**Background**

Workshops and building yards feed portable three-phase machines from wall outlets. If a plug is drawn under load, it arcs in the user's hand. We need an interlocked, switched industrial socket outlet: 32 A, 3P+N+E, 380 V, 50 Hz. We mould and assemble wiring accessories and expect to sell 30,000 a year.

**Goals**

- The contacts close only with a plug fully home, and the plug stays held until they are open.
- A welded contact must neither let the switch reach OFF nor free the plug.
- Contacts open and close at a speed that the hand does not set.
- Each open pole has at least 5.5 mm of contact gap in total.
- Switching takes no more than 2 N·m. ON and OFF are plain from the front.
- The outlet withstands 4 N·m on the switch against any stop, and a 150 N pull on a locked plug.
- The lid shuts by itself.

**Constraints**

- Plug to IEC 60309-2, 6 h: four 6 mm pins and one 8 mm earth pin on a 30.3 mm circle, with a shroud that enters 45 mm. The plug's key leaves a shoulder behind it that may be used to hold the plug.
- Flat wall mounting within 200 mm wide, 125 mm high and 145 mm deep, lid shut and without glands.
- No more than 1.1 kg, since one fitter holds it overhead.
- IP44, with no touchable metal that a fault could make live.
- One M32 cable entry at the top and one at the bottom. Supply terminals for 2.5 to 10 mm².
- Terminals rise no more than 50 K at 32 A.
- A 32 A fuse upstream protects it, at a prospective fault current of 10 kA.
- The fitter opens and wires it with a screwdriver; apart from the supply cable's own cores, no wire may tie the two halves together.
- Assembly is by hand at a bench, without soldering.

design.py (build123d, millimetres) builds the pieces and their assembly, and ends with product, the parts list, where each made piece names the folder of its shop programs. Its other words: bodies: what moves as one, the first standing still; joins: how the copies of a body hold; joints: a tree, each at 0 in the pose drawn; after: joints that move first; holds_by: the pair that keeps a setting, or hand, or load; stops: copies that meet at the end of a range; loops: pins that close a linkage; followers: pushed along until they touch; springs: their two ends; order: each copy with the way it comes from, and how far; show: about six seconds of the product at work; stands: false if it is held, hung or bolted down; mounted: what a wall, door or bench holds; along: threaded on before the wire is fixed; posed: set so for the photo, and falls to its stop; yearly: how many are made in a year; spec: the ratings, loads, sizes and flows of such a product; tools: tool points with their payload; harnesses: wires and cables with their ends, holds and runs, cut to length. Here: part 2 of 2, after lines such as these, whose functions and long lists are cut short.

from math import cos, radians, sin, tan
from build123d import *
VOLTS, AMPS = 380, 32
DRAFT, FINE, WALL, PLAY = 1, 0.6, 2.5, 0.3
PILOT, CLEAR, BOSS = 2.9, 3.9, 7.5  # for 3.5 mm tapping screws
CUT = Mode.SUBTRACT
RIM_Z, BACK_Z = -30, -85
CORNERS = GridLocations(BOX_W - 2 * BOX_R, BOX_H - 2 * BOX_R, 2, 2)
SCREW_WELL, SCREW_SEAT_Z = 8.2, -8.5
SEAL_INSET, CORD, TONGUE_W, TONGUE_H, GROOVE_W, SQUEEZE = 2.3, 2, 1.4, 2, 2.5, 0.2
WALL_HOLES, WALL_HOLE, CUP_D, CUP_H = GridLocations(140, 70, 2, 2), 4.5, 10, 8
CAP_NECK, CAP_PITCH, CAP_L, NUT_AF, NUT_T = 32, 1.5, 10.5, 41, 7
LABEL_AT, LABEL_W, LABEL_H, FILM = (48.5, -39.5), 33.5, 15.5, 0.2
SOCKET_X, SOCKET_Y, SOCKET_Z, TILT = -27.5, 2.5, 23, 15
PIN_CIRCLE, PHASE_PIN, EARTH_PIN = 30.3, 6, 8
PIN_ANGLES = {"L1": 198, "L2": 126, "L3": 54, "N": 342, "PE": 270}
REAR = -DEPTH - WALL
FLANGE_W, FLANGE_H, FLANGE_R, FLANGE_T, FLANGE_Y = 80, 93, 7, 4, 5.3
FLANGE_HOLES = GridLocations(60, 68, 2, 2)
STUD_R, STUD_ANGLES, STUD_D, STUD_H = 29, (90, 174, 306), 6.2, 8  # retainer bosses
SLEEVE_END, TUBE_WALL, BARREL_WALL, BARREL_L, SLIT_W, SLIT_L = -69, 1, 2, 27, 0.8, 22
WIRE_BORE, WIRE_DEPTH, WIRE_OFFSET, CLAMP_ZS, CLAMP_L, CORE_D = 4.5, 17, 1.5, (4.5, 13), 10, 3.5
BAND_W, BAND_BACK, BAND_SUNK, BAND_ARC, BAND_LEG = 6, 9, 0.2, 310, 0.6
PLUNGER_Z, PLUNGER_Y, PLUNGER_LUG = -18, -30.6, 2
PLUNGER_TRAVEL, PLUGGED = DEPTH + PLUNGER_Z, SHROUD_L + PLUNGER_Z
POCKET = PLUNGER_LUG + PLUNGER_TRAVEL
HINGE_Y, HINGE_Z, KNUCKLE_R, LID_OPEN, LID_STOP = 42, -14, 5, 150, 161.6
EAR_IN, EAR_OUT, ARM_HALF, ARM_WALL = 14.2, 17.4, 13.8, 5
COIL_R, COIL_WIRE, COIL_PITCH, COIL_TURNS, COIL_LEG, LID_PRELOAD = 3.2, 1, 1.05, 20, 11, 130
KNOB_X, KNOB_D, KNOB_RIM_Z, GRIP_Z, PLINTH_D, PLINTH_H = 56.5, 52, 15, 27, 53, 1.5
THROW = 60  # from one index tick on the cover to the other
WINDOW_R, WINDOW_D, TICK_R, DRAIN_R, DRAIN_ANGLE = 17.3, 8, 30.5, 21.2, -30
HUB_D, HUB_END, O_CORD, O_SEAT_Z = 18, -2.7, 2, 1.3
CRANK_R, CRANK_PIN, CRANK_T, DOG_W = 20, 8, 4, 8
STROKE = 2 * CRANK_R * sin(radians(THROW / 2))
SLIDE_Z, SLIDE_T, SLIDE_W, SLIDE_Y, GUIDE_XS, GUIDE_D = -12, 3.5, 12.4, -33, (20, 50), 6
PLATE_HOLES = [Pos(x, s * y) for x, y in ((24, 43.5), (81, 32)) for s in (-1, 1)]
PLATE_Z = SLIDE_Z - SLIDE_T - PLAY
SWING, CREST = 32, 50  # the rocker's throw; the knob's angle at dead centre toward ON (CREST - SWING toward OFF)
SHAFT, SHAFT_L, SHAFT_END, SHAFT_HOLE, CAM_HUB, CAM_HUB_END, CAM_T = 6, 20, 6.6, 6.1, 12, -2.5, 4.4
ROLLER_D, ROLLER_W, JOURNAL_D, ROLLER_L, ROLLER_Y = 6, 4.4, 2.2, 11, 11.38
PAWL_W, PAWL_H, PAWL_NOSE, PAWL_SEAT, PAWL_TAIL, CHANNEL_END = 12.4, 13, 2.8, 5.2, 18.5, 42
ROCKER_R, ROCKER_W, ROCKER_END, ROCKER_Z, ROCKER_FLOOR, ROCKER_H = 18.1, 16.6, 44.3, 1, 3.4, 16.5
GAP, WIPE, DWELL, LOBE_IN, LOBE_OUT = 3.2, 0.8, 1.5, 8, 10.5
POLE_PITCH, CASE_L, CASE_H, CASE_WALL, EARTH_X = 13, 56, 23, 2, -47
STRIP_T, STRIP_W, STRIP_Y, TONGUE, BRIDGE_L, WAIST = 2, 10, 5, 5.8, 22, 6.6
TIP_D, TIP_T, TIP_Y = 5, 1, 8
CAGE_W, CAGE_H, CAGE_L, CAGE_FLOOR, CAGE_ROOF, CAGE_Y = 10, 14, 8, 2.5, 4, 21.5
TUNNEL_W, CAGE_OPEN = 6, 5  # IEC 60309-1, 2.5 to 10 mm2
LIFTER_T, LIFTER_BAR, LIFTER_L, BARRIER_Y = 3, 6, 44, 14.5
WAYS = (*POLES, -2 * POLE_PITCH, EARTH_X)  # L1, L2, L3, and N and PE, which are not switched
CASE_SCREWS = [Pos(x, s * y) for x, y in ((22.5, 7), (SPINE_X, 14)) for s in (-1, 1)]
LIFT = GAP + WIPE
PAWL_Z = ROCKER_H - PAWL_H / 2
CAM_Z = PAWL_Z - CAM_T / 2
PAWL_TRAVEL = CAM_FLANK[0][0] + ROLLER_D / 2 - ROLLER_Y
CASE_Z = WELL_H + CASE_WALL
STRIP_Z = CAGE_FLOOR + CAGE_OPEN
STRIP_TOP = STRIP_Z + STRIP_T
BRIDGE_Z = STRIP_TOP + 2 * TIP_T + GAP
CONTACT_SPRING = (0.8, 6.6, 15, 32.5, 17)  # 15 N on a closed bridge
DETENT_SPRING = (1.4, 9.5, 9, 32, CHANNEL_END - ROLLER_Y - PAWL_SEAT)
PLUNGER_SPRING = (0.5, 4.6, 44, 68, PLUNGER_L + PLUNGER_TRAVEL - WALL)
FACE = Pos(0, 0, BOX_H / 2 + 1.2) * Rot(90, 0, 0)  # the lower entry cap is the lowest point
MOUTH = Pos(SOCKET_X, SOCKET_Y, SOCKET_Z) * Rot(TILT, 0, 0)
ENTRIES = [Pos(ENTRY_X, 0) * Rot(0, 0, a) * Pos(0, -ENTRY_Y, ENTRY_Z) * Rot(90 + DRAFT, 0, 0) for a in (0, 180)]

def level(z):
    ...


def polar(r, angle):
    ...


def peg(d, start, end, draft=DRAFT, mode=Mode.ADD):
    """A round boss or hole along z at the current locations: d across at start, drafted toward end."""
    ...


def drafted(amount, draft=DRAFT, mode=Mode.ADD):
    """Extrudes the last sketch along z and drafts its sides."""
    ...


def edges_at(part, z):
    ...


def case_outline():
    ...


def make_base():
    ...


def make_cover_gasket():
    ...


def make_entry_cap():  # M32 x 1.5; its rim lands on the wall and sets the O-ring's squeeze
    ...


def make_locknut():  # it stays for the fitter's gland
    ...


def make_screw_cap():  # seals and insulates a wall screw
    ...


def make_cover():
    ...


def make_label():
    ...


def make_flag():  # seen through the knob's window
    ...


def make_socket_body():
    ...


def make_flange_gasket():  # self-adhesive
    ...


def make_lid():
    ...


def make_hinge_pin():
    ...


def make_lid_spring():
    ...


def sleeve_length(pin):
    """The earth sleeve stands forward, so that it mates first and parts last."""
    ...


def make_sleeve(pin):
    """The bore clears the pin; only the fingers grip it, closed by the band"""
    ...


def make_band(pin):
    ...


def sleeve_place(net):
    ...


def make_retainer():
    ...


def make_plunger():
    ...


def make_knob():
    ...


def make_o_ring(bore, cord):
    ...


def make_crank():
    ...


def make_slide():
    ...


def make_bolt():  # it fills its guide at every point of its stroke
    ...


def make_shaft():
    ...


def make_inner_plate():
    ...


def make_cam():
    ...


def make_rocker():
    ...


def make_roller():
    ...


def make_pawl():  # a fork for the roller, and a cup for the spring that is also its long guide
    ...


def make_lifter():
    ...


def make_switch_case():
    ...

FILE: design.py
def make_switch_cap():
    ways, seat = [(x, 0) for x in WAYS], BRIDGE_Z + STRIP_T + CONTACT_SPRING[-1] - CASE_H
    with BuildPart() as cap:
        with BuildSketch():
            add(case_outline())
            with Locations(*CASE_SCREWS):
                Circle(CLEAR / 2, mode=CUT)
            with Locations(*ways), GridLocations(0, 2 * CAGE_Y, 1, 2):  # they pass a driver but keep the screws
                Circle(3.2, mode=CUT)
        extrude(amount=WALL)
        with BuildSketch(), Locations(*ways), GridLocations(0, 2 * BARRIER_Y, 1, 2):  # arc barriers, which hold the strips down
            Rectangle(STRIP_W + 0.6, 2)
        drafted(STRIP_TOP - CASE_H, FINE)
        with BuildSketch(level(WALL)):  # spring housing, and a rib on to the earth's way
            RectangleRounded(2 * POLE_PITCH + 12.8, 12.8, 3.5)
            Rectangle(-EARTH_X, 2, align=(Align.MAX, Align.CENTER))
        drafted(seat + 2 - WALL)
        with BuildSketch(), GridLocations(POLE_PITCH, 0, 3, 1):
            RectangleRounded(9.4, 9.4, 2)
        drafted(seat, mode=CUT)
        with GridLocations(POLE_PITCH, 0, 3, 1):  # long pegs, whose roots hold the springs while the cap goes on
            peg(CONTACT_SPRING[1] - 2 * CONTACT_SPRING[0] + 0.04, seat, -4.5)
            peg(2.2, seat + 2, seat - 6, mode=CUT)
    return cap.part


def contact_outline():
    """Corners of the fixed contact, with their radii"""
    half = [(STRIP_W / 2, STRIP_Y, 1), (STRIP_W / 2, CAGE_Y - CAGE_L / 2 - 1, 1),
            (TONGUE / 2, CAGE_Y - CAGE_L / 2 - 1, 1), (TONGUE / 2, CAGE_Y + CAGE_L / 2, 1)]
    return half + [(-x, y, r) for x, y, r in reversed(half)]


def through_outline():
    """Corners of the neutral's and the earth's strip, which has a tongue at each end"""
    end = contact_outline()[1:-1]
    return end + [(-x, -y, r) for x, y, r in end]


def bridge_outline():
    """Corners of the bridge, whose waist lies in the lifter's fork"""
    notch = (LIFTER_T + 0.6) / 2
    quarter = [(WAIST / 2, notch, 0.4), (STRIP_W / 2, notch, 1), (STRIP_W / 2, BRIDGE_L / 2, 2)]
    half = [(x, -y, r) for x, y, r in reversed(quarter)] + quarter
    return half + [(-x, y, r) for x, y, r in reversed(half)]


def make_strip(corners):
    with BuildPart() as strip:
        with BuildSketch() as blank:
            Polygon(*[(x, y) for x, y, r in corners], align=None)
            for x, y, r in corners:
                fillet(blank.vertices().sort_by_distance((x, y))[0], r)
        extrude(amount=STRIP_T)
    return strip.part


def make_tip():
    with BuildPart() as tip:
        peg(TIP_D, 0, TIP_T, 0)
        chamfer(edges_at(tip, TIP_T), 0.3)
    return tip.part


def cage_section():
    with BuildSketch() as section:
        RectangleRounded(CAGE_W, CAGE_H, 1)
        with Locations((0, (CAGE_FLOOR - CAGE_ROOF) / 2)):
            RectangleRounded(TUNNEL_W, CAGE_H - CAGE_FLOOR - CAGE_ROOF, 0.5, mode=CUT)
    return section.sketch


def make_cage():
    """A rising clamp: the screw stands on the tongue and draws the cage's floor, and the wire, up against it"""
    with BuildPart() as cage:
        with BuildSketch(Plane.XZ):
            add(cage_section())
        extrude(amount=CAGE_L / 2, both=True)
        peg(4, 0, CAGE_H, 0, CUT)  # M4
    return cage.part


def make_ferrule(length):
    with BuildPart() as ferrule:
        peg(CORE_D, 0, -length, 0)
    return ferrule.part


def make_spring(wire, outside, coils, free, fitted):
    with BuildPart() as spring:
        peg(outside, 0, fitted, 0)
        peg(outside - 2 * wire, 0, fitted, 0, CUT)
    return spring.part


def make_screw(d, length, head_d, head_h, tapping=True):
    """Pan head with a cross recess."""
    point = 0.8 * d if tapping else 0.5
    with BuildPart() as screw:
        peg(head_d, 0, head_h, 0)
        fillet(edges_at(screw, head_h), 0.55 * head_h)
        peg(d, 0, point - length, 0)
        peg(d, point - length, -length, 26)
        for side in (Plane.XZ, Plane.YZ):
            with BuildSketch(side), Locations((0, 0.7 * head_h)):
                Trapezoid(0.55 * head_d, 0.6 * head_h, 55, rotation=180)
            extrude(amount=d / 9, both=True, mode=CUT)
    return screw.part


def at(place, x=0, y=0, z=0):
    return list((place * Pos(x, y, z)).position)


def way(place, x=0, y=0, z=0):
    return list((place * Pos(x, y, z)).position - place.position)


def copies(name, count):
    return [f"{name}-{n}" for n in range(1, count + 1)]


def put(names, place, travel=40):
    """A step in which the copies come in along the z of a place."""
    return {"put": names, "from": way(place, z=1), "travel": travel}


def link(net, colour, length, points, dressed=False):
    """A ferruled 6 mm2 wire, clamped in its sleeve while the socket is loose, and in its cage last"""
    n = list(PIN_ANGLES).index(net)
    ends = {"terminal": (f"Terminal cage-{n + 6}", "Short", short_ferrules[n]), "sleeve": (BANDED[n][1], "Long", long_ferrules[n])}
    return {"name": f"Link {net}", "after": f"Long ferrule-{n + 1}",
            "ends": {end: {"on": on, "drawn": f"{size} ferrule-{n + 1}", "after": f"{size} ferrule-{n + 1}", "by": "ferrule",
                           "at": at(place), "out": way(place, z=1)} for end, (on, size, place) in ends.items()},
            "runs": [{"via": ["terminal", length, *[at(FACE, *p) for p in points], "sleeve"], "dressed": dressed}],
            "wires": [[net, "terminal.1", "sleeve.1", f"6 mm2 silicone {colour}", 0 if net == "PE" else AMPS]]}


# Where the copies stand
OVER = Rot(180, 0, 0)
socket = FACE * MOUTH
flange = FACE * Pos(SOCKET_X, FLANGE_Y)
hinge = socket * Pos(0, HINGE_Y, HINGE_Z)
coil = hinge * Plane((EAR_IN - 0.8, 0, 0), x_dir=(0, -1, 0), z_dir=(-1, 0, 0)).location
sleeves = [socket * Pos(0, 0, SLEEVE_END) * sleeve_place(net) for net in PIN_ANGLES]
plunger_seat = socket * Pos(0, PLUNGER_Y, REAR - POCKET)
dial = FACE * Pos(KNOB_X, 0)
switch = dial * Pos(0, 0, PLATE_Z - WALL) * OVER
channels = [switch * Pos(x, 0, CASE_Z) for x in WAYS]
poles = channels[:3]
sides = [pole * Rot(0, 0, a) for a in (0, 180) for pole in poles]
terminals = [channel * Rot(0, 0, a) * Pos(0, CAGE_Y) for a in (0, 180) for channel in channels]  # supply below, load above
bridge_seats = [pole * Pos(0, 0, BRIDGE_Z + STRIP_T + CONTACT_SPRING[-1]) * OVER for pole in poles]
pawls = [switch * Rot(0, 0, a + SWING / 2) * Pos(0, ROLLER_Y, PAWL_Z) * Rot(-90, 0, 0) for a in (0, 180)]
pawl_seats = [pawl * Pos(0, 0, CHANNEL_END - ROLLER_Y) * OVER for pawl in pawls]
long_ferrules = [s * Pos((CORE_D - WIRE_BORE) / 2 - WIRE_OFFSET, 0, -2) * OVER for s in sleeves]
sleeve_screws = [s * Pos(CLAMP_L + CORE_D - WIRE_OFFSET - WIRE_BORE / 2, 0, z) * Rot(0, 90, 0) for s in sleeves for z in CLAMP_ZS]
short_ferrules = [t * Pos(0, CAGE_L / 2 + 2, STRIP_Z - CORE_D / 2) * Rot(-90, 0, 0) for t in terminals[5:]]
cages = [t * Pos(0, 0, CAGE_H / 2 + (CAGE_OPEN - CORE_D if n > 4 else 0)) for n, t in enumerate(terminals)]  # the supply's stand open
cage_screws = [t * Pos(0, 0, STRIP_TOP + CLAMP_L) for t in terminals]

if __name__ == "__main__":
    entry_cap, locknut, flag, pawl, roller = make_entry_cap(), make_locknut(), make_flag(), make_pawl(), make_roller()
    entry_seal, screw_cap = make_o_ring(CAP_NECK, CORD), make_screw_cap()
    sleeve, band, cage, tip = make_sleeve(PHASE_PIN), make_band(PHASE_PIN), make_cage(), make_tip()
    contact, through, bridge = make_strip(contact_outline()), make_strip(through_outline()), make_strip(bridge_outline())
    long_ferrule, short_ferrule = make_ferrule(18), make_ferrule(10)
    contact_spring, detent_spring = make_spring(*CONTACT_SPRING), make_spring(*DETENT_SPRING)
    plate_screw, cover_screw, switch_screw = (make_screw(3.5, length, 6.6, 2.9) for length in (13, 32, 38))
    flange_screw, retainer_screw = make_screw(5, 14, 9.5, 4.1), make_screw(2.9, 9.5, 5.5, 2.4)
    terminal_screw = make_screw(4, CLAMP_L, 8, 3.1, tapping=False)
    assembly = Compound(children=[
        FACE * make_base(),  # Base-1
        *[FACE * entry * entry_cap for entry in ENTRIES],  # Entry cap
        *[FACE * entry * Pos(0, 0, CORD * (1 - SQUEEZE) / 2) * entry_seal for entry in ENTRIES],  # Entry seal
        *[FACE * hole * Pos(0, 0, BACK_Z + WALL + CUP_H) * screw_cap for hole in WALL_HOLES],  # Screw cap
        *[FACE * entry * Pos(0, 0, -WALL - NUT_T) * locknut for entry in ENTRIES],  # Locknut
        FACE * Pos(0, 0, RIM_Z - TONGUE_H - CORD * (0.5 - SQUEEZE)) * make_cover_gasket(),  # Cover gasket-1
        FACE * make_cover(),  # Cover-1
        *[FACE * corner * Pos(0, 0, SCREW_SEAT_Z) * cover_screw for corner in CORNERS],  # Cover screw
        FACE * Pos(*LABEL_AT, -FILM) * make_label(),  # Label-1
        dial * Pos(-WINDOW_R, 0, PLINTH_H - PLAY) * flag,  # Off flag-1
        dial * Pos(*polar(WINDOW_R, 180 - THROW), PLINTH_H - PLAY) * flag,  # On flag-1
        flange * make_flange_gasket(),  # Flange gasket-1
        socket * make_socket_body(),  # Socket body-1
        *[flange * hole * Pos(0, 0, FLANGE_T) * flange_screw for hole in FLANGE_HOLES],  # Flange screw
        hinge * Rot(-LID_OPEN, 0, 0) * Pos(0, -HINGE_Y, -HINGE_Z) * make_lid(),  # Lid-1
        hinge * Rot(0, 90, 0) * make_hinge_pin(),  # Hinge pin-1
        coil * make_lid_spring(),  # Lid spring-1
        *[place * sleeve for place in sleeves[:4]],  # Contact sleeve
        *[place * Pos(0, 0, sleeve_length(PHASE_PIN) - BAND_BACK) * band for place in sleeves[:4]],  # Sleeve band
        sleeves[4] * make_sleeve(EARTH_PIN),  # Earth sleeve-1
        sleeves[4] * Pos(0, 0, sleeve_length(EARTH_PIN) - BAND_BACK) * make_band(EARTH_PIN),  # Earth band-1
        *[place * long_ferrule for place in long_ferrules],  # Long ferrule
        *[place * short_ferrule for place in short_ferrules],  # Short ferrule
        *[place * terminal_screw for place in sleeve_screws + cage_screws],  # Terminal screw
        socket * Pos(0, 0, REAR) * make_retainer(),  # Retainer-1
        *[socket * Pos(*polar(STUD_R, a), REAR - STUD_H - 2) * OVER * retainer_screw for a in STUD_ANGLES],  # Retainer screw
        plunger_seat * Pos(0, 0, PLUNGER_TRAVEL) * make_plunger(),  # Plunger-1
        plunger_seat * make_spring(*PLUNGER_SPRING),  # Plunger spring-1
        dial * make_knob(),  # Knob-1
        dial * Pos(0, 0, O_SEAT_Z + O_CORD / 2) * make_o_ring(HUB_D, O_CORD),  # Knob seal-1
        dial * Pos(0, 0, HUB_END) * make_crank(),  # Crank-1
        FACE * Pos(0, 0, SLIDE_Z) * make_slide(),  # Slide-1
        FACE * make_bolt(),  # Bolt-1
        switch * Pos(0, 0, SHAFT_END - SHAFT_L / 2) * make_shaft(),  # Shaft-1
        switch * make_inner_plate(),  # Inner plate-1
        *[switch * Pos(-KNOB_X, 0) * hole * plate_screw for hole in PLATE_HOLES],  # Plate screw
        switch * Rot(0, 0, SWING / 2) * make_rocker(),  # Rocker-1
        switch * make_cam(),  # Cam-1
        *[place * Rot(90, 0, 0) * roller for place in pawls],  # Roller
        *[place * pawl for place in pawls],  # Detent pawl
        *[seat * detent_spring for seat in pawl_seats],  # Detent spring
        switch * Pos(0, 0, ROCKER_H) * Rot(90, 0, 0) * make_lifter(),  # Lifter-1
        poles[1] * make_switch_case(),  # Switch case-1
        *[side * Pos(0, 0, STRIP_Z) * contact for side in sides],  # Fixed contact
        *[channel * Pos(0, 0, STRIP_Z) * through for channel in channels[3:]],  # Through strip
        *[place * cage for place in cages],  # Terminal cage
        *[pole * Pos(0, 0, BRIDGE_Z) * bridge for pole in poles],  # Contact bridge
        *[side * Pos(0, TIP_Y, STRIP_TOP) * tip for side in sides],  # Contact tip
        *[side * Pos(0, TIP_Y, BRIDGE_Z) * OVER * tip for side in sides],  # Contact tip
        *[seat * contact_spring for seat in bridge_seats],  # Contact spring
        poles[1] * Pos(0, 0, CASE_H) * make_switch_cap(),  # Switch cap-1
        *[poles[1] * hole * Pos(0, 0, CASE_H + WALL) * switch_screw for hole in CASE_SCREWS],  # Switch screw
    ])

GREY, RED, BLACK, WHITE = "#d9dbd6 plastic", "#e8182f plastic", "black plastic", "white plastic"
MADE = {
    "Base": ("PC-ABS V0", GREY), "Cover": ("PC-ABS V0", GREY), "Knob": ("PC-ABS V0", GREY),
    "Inner plate": ("PC-ABS V0", GREY), "Entry cap": ("PP V0", GREY), "Label": ("PET", "#ecd000 plastic"),
    "Cover gasket": ("rubber EPDM", "black rubber"), "Flange gasket": ("rubber EPDM", "black rubber"),  # both 40 Shore A
    "Screw cap": ("rubber EPDM", "black rubber"),
    "Socket body": ("PA6 V0", RED), "Lid": ("PA6 V0", RED), "Retainer": ("PA6 V0", BLACK),
    "Hinge pin": ("stainless steel 304", "stainless steel"), "Lid spring": ("stainless spring steel 301", "stainless steel"),
    "Contact sleeve": ("brass C360", "nickel"), "Earth sleeve": ("brass C360", "nickel"),
    "Sleeve band": ("stainless spring steel 301", "stainless steel"), "Earth band": ("stainless spring steel 301", "stainless steel"),
    "Plunger": ("acetal (POM)", "grey plastic"), "Plunger spring": ("stainless spring steel 301", "stainless steel"),
    "Crank": ("PA6-GF30", GREY), "Slide": ("acetal (POM)", "grey plastic"), "Bolt": ("polyarylamide (PARA-GF50)", GREY),
    "Shaft": ("mild steel S235", "zinc steel"),
    # Cam, rollers, pawls and the rocker's ramps and hub run in a silicone grease that is safe on PC-ABS
    "Cam": ("sintered steel", "blackened steel"), "Roller": ("case-hardening steel 16MnCr5", "blackened steel"), "Rocker": ("acetal (POM)", WHITE),
    "Detent pawl": ("PA6", WHITE), "Detent spring": ("stainless spring steel 301", "stainless steel"),
    "Lifter": ("PA6-GF30 V0", BLACK), "Switch case": ("PA6-GF30 V0", BLACK), "Switch cap": ("PA6-GF30 V0", BLACK),
    "Fixed contact": ("copper ETP", "copper"), "Contact bridge": ("copper ETP", "copper"), "Through strip": ("copper ETP", "copper"),
    "Contact tip": ("silver contact AgNi", "silver"), "Contact spring": ("stainless spring steel 301", "stainless steel"),
    "Terminal cage": ("sintered steel", "zinc steel"),
}
SIX, THREE = range(1, 7), range(1, 4)
BANDED = [*zip(copies("Sleeve band", 4), copies("Contact sleeve", 4)), ("Earth band-1", "Earth sleeve-1")]
CAP_THREAD = {"male": True, "d": CAP_NECK, "pitch": CAP_PITCH, "from": [0, 0, 0], "to": [0, 0, -CAP_L]}
MORE = {"Sleeve band": {"flexible": True}, "Earth band": {"flexible": True}, "Entry cap": {"threads": [CAP_THREAD]}}
STRIPS = {**{f"Fixed contact-{n}": [n if n < 4 else n + 2] for n in SIX}, "Through strip-1": [4, 9], "Through strip-2": [5, 10]}  # their cages
inward = way(switch, z=1)

product = {
    "name": "Interlocked switched socket outlet 32 A 3P+N+E IP44",
    "yearly": 30000,
    "stands": False,
    "mounted": ["Base-1"],
    "pieces": {
        **{name: {"folder": name.lower().replace(" ", "_"), "material": material, "finish": finish, **MORE.get(name, {})}
           for name, (material, finish) in MADE.items()},
        "Off flag": {"folder": "flag", "material": "PET", "finish": "#0c6b3c plastic"},
        "On flag": {"folder": "flag", "material": "PET", "finish": RED},
        "Cover screw": {"bought": "TAPPING 3.5x32", "finish": "stainless steel"},
        "Flange screw": {"bought": "TAPPING 5x14", "finish": "stainless steel"},
        "Retainer screw": {"bought": "TAPPING 2.9x9.5"},
        "Plate screw": {"bought": "TAPPING 3.5x13"},
        "Switch screw": {"bought": "TAPPING 3.5x38"},
        "Terminal screw": {"bought": "ISO7045 M4x10"},
        "Long ferrule": {"bought": "wire ferrule DIN 46228-1 6 mm2 x 18", "material": "copper", "finish": "tin"},
        "Short ferrule": {"bought": "wire ferrule DIN 46228-1 6 mm2 x 10", "material": "copper", "finish": "tin"},
        "Knob seal": {"bought": "ORING 18x2", "material": "rubber EPDM"},  # fitted with silicone grease
        "Locknut": {"bought": "gland locknut M32x1.5", "material": "PA6", "finish": GREY,
                    "threads": [{**CAP_THREAD, "male": False, "to": [0, 0, NUT_T]}]},
        "Entry seal": {"bought": "ORING 32x2", "material": "rubber EPDM"},
    },
    "bodies": {
        "box": ["Base-1"],
        "lid": ["Lid-1"],
        "plunger": ["Plunger-1"],
        "knob": ["Knob-1", "Crank-1", "Shaft-1", "Cam-1"],
        "slide": ["Slide-1", "Bolt-1"],
        "rocker": ["Rocker-1"],
        "lifter": ["Lifter-1"],
        **{f"pawl {n}": [f"Detent pawl-{n}"] for n in (1, 2)},
        **{f"roller {n}": [f"Roller-{n}"] for n in (1, 2)},
        **{f"bridge {n}": [f"Contact bridge-{n}", f"Contact tip-{n + 6}", f"Contact tip-{n + 9}"] for n in THREE},
    },
    "joins": [
        ["Hinge pin-1", "Socket body-1", "press"],
        ["Crank-1", "Knob-1", "snap"],
        *[[cap, "Base-1", "press"] for cap in copies("Screw cap", 4)],  # rubber bungs, which the fitter pulls and puts back
        *[[film, "Cover-1", "glue"] for film in ("Label-1", "Off flag-1", "On flag-1", "Flange gasket-1")],
        *[[*pair, "clamp"] for pair in BANDED],
        # The tips are resistance-welded, located by a nest in the electrode; the copper stays hard
        *[[f"Contact tip-{n}", f"Fixed contact-{n}", "weld"] for n in SIX],
        *[[f"Contact tip-{n + k}", f"Contact bridge-{n}", "weld"] for n in THREE for k in (6, 9)],
    ],
    "joints": [
        {"name": "lid", "type": "hinge", "on": "box", "moves": "lid", "at": at(hinge), "axis": [1, 0, 0],
         "range": [LID_OPEN - LID_STOP, LID_OPEN], "holds_by": "hand", "posed": True},  # let go, its spring shuts it
        {"name": "plunger", "type": "slide", "on": "box", "moves": "plunger", "at": at(socket, 0, PLUNGER_Y, REAR),
         "axis": way(socket, z=-1), "range": [0, PLUNGER_TRAVEL]},
        {"name": "knob", "type": "hinge", "on": "box", "moves": "knob", "at": at(dial), "axis": inward, "range": [0, THROW],
         "after": {"plunger": PLUGGED}, "holds_by": ["Roller-1", "Cam-1"]},
        # The detent springs throw the rocker once the knob is past dead centre
        {"name": "rocker", "type": "hinge", "on": "box", "moves": "rocker", "at": at(switch, z=CAM_Z / 2), "axis": way(FACE, z=1),
         "range": [0, SWING], "after": {"plunger": PLUGGED, "knob": THROW}, "holds_by": ["Roller-2", "Cam-1"]},
        {"name": "slide", "type": "slide", "on": "box", "moves": "slide", "at": at(FACE, GUIDE_XS[1], SLIDE_Y, SLIDE_Z),
         "axis": [-1, 0, 0], "range": [0, STROKE], "after": {"plunger": PLUGGED}},
        {"name": "lifter", "type": "slide", "on": "box", "moves": "lifter", "at": at(poles[1]), "axis": way(FACE, z=1), "range": [0, LIFT]},
        *[{"name": f"bridge {n}", "type": "slide", "on": "box", "moves": f"bridge {n}", "at": at(pole, z=BRIDGE_Z),
           "axis": way(FACE, z=1), "range": [0, GAP]} for n, pole in enumerate(poles, 1)],
        *[{"name": f"pawl {n}", "type": "slide", "on": "rocker", "moves": f"pawl {n}", "at": at(place),
           "axis": way(place, z=1), "range": [0, PAWL_TRAVEL]} for n, place in enumerate(pawls, 1)],
        *[{"name": f"roller {n}", "type": "hinge", "on": f"pawl {n}", "moves": f"roller {n}", "at": at(place), "axis": inward}
          for n, place in enumerate(pawls, 1)],
    ],
    "loops": [{"between": ["slide", "knob"], "type": "slot", "along": [0, 0, 1], "axis": inward,
               "at": at(dial, *polar(CRANK_R, THROW / 2 - 90), SLIDE_Z - SLIDE_T / 2)}],
    "followers": [
        # The contact springs push the lifter until the bridges land; over the wipe it floats
        {"joint": "lifter", "between": ["Lifter-1", "Rocker-1"], "toward": 1},
        *[{"joint": f"bridge {n}", "between": [f"Contact bridge-{n}", "Lifter-1"], "toward": 1} for n in THREE],
        *[{"joint": f"pawl {n}", "between": [f"Roller-{n}", "Cam-1"], "toward": -1} for n in (1, 2)],
    ],
    "stops": [
        {"joint": "lid", "at": LID_OPEN, "between": ["Lid-1", "Socket body-1"]},
        {"joint": "lid", "at": LID_OPEN - LID_STOP, "between": ["Lid-1", "Socket body-1"]},
        {"joint": "plunger", "at": 0, "between": ["Plunger-1", "Socket body-1"]},
        {"joint": "plunger", "at": PLUNGER_TRAVEL, "between": ["Plunger-1", "Retainer-1"]},
        {"joint": "knob", "at": 0, "between": ["Slide-1", "Cover-1"]},
        {"joint": "knob", "at": THROW, "between": ["Slide-1", "Cover-1"]},
        *[{"joint": "rocker", "at": angle, "between": ["Rocker-1", "Inner plate-1"]} for angle in (0, SWING)],
    ],
    "springs": [
        {"copy": "Lid spring-1", "from": ["box", at(coil, COIL_R, -COIL_LEG)],
         "to": ["lid", at(coil * Rot(0, 0, LID_OPEN), COIL_R, COIL_LEG, (COIL_TURNS + LID_OPEN / 360) * COIL_PITCH)]},
        {"copy": "Plunger spring-1", "from": ["box", at(plunger_seat)], "to": ["plunger", at(plunger_seat, z=PLUNGER_SPRING[-1])]},
        *[{"copy": f"Contact spring-{n}", "from": ["box", at(seat)], "to": [f"bridge {n}", at(seat, z=CONTACT_SPRING[-1])]}
          for n, seat in enumerate(bridge_seats, 1)],
        *[{"copy": f"Detent spring-{n}", "from": ["rocker", at(seat)], "to": [f"pawl {n}", at(seat, z=DETENT_SPRING[-1])]}
          for n, seat in enumerate(pawl_seats, 1)],
    ],
    "order": [
        *[{"group": f"sleeve {n}", "steps": [{"put": [tube]}, put([ring], socket, 15)]} for n, (ring, tube) in enumerate(BANDED, 1)],
        {"group": "lid", "steps": [{"put": ["Lid-1"]}, put(["Lid spring-1"], coil * OVER)]},
        {"group": "socket", "steps": [
            {"put": ["Socket body-1"]},
            *[put([f"@sleeve {n}"], socket * OVER, 70) for n in range(1, 6)],
            *[put([name], socket * OVER, 60) for name in ("Plunger-1", "Plunger spring-1", "Retainer-1")],
            put(copies("Retainer screw", 3), socket * OVER),
            put(copies("Long ferrule", 5), socket * OVER),  # crimped on their links, whose other ends stay free
            *[put([f"Terminal screw-{n}"], place) for n, place in enumerate(sleeve_screws, 1)],
            put(["@lid"], socket),
            put(["Hinge pin-1"], coil * OVER)]},
        *[{"group": f"terminal {n}", "steps": [
            {"put": [strip]},
            *([put([f"Contact tip-{n}"], switch)] if n in SIX else []),
            *[put([f"Terminal cage-{k}"], cages[k - 1] * Rot(-90, 0, 0)) for k in ends],
            put([f"Terminal screw-{k + 10}" for k in ends], switch)]} for n, (strip, ends) in enumerate(STRIPS.items(), 1)],
        *[{"group": f"bridge {n}", "steps": [
            {"put": [f"Contact bridge-{n}"]},
            put([f"Contact tip-{n + 6}", f"Contact tip-{n + 9}"], FACE)]} for n in THREE],
        *[{"group": f"pawl {n}", "steps": [
            {"put": [f"Detent pawl-{n}"]},
            put([f"Roller-{n}"], place * OVER),
            put([f"Detent spring-{n}"], place)]} for n, place in enumerate(pawls, 1)],
        {"group": "cap", "steps": [{"put": ["Switch cap-1"]}, put(copies("Contact spring", 3), FACE)]},
        {"group": "switch", "steps": [
            {"put": ["Inner plate-1"]},
            put(["Rocker-1"], switch),
            put(["Cam-1"], switch),
            *[{"put": [f"@pawl {n}"], "path": [way(place, z=3), way(switch, z=40)]} for n, place in enumerate(pawls, 1)],
            *[put([name], switch) for name in (
                "Lifter-1", "Switch case-1", *[f"@terminal {n}" for n in range(1, 9)], *[f"@bridge {n}" for n in THREE], "@cap")],
            put(copies("Switch screw", 4), switch)]},
        {"group": "front", "steps": [
            {"put": ["Cover-1"]},
            put(["Label-1", "Off flag-1", "On flag-1", "Knob seal-1", "Flange gasket-1"], FACE),
            put(["@socket"], socket, 90),
            put(copies("Flange screw", 4), FACE),
            put(["Knob-1"], FACE),
            put(["Crank-1"], switch),
            {"put": ["Bolt-1"], "path": [[15, 0, 0], [0, 70, 0]]},
            put(["Slide-1", "Shaft-1"], switch, 70),
            put(["@switch"], switch, 70),
            put(copies("Plate screw", 4), switch, 70),
            put(copies("Short ferrule", 5), short_ferrules[0], 12)]},  # their cages are drawn up from the open back
        *[{"group": f"blank {n}", "steps": [{"put": [f"Entry cap-{n}"]}, put([f"Entry seal-{n}"], FACE * entry * OVER, 15)]}
          for n, entry in enumerate(ENTRIES, 1)],
        {"put": ["Base-1"]},
        put(copies("Locknut", 2), FACE, 70),
        *[put([f"@blank {n}"], FACE * entry, 15) for n, entry in enumerate(ENTRIES, 1)],
        *[put(names, FACE, 70) for names in (copies("Screw cap", 4), ["Cover gasket-1"], ["@front"], copies("Cover screw", 4))],
    ],
    "harnesses": [
        link("L1", "brown", 180, [(67, 45, -60), (56, 30, -77), (20, 21, -78), (-28, 24, -77)]),
        link("L2", "black", 155, [(52, 45, -60), (34, 38, -77), (-18, 38, -76)]),
        link("L3", "grey", 115, [(35, 46, -57), (15, 45, -69), (-6, 41, -67)]),
        link("N", "blue", 86, [(27, 42, -51), (15, 42, -58), (6, 31, -63), (-5, 24, -66)]),
        link("PE", "green-yellow", 96, [(6, 41, -52), (-2, 46, -59), (-12, 43, -69), (-21, 32, -77), (-25, 18, -74)], dressed=True),
    ],
    "show": [
        {"move": {"plunger": PLUGGED}, "seconds": 0.8},
        {"move": {"knob": CREST + 2}, "seconds": 1},
        {"move": {"rocker": SWING}, "seconds": 0.1},
        {"move": {"knob": THROW}, "seconds": 0.2},
        {"move": {"knob": CREST - SWING - 1}, "seconds": 1},
        {"move": {"rocker": 0}, "seconds": 0.1},
        {"move": {"knob": 0}, "seconds": 0.2},
        {"move": {"plunger": 0}, "seconds": 0.6},
        {"move": {"lid": LID_OPEN}, "seconds": 1.2},
        {"move": {"lid": 0}, "seconds": 1.2},
    ],
    "spec": {
        # The outlet is unfused: its fault rating holds behind the installation's 32 A fuse.
        "volts": VOLTS, "amps": AMPS, "hz": 50, "ka": 10, "watts_lost": 6, "ip": "IP44", "grams": 930,
        "mates": [["Socket body-1", "CEE 32 5 socket", at(socket), way(socket, z=1)],
                  *[["Base-1", "gland hole M32", at(FACE * entry), way(FACE * entry, z=1)] for entry in ENTRIES]],
        "swap": {"pull": way(FACE, z=1), "grip": "Cover-1", "release": "four cover screws", "live": False, "tools": True},
        "work": [{"drive": "knob", "by": "hand", "out": "slide", "travel": STROKE},
                 {"drive": "rocker", "by": "spring", "out": "bridge 1", "travel": GAP}],
        "loads": [{"joint": "knob", "newton_metres": 4},  # a hand that forces it against the interlock or a stop
                  {"on": "Socket body-1", "newtons": 150, "way": way(socket, z=1), "at": at(socket)}],
    },
}
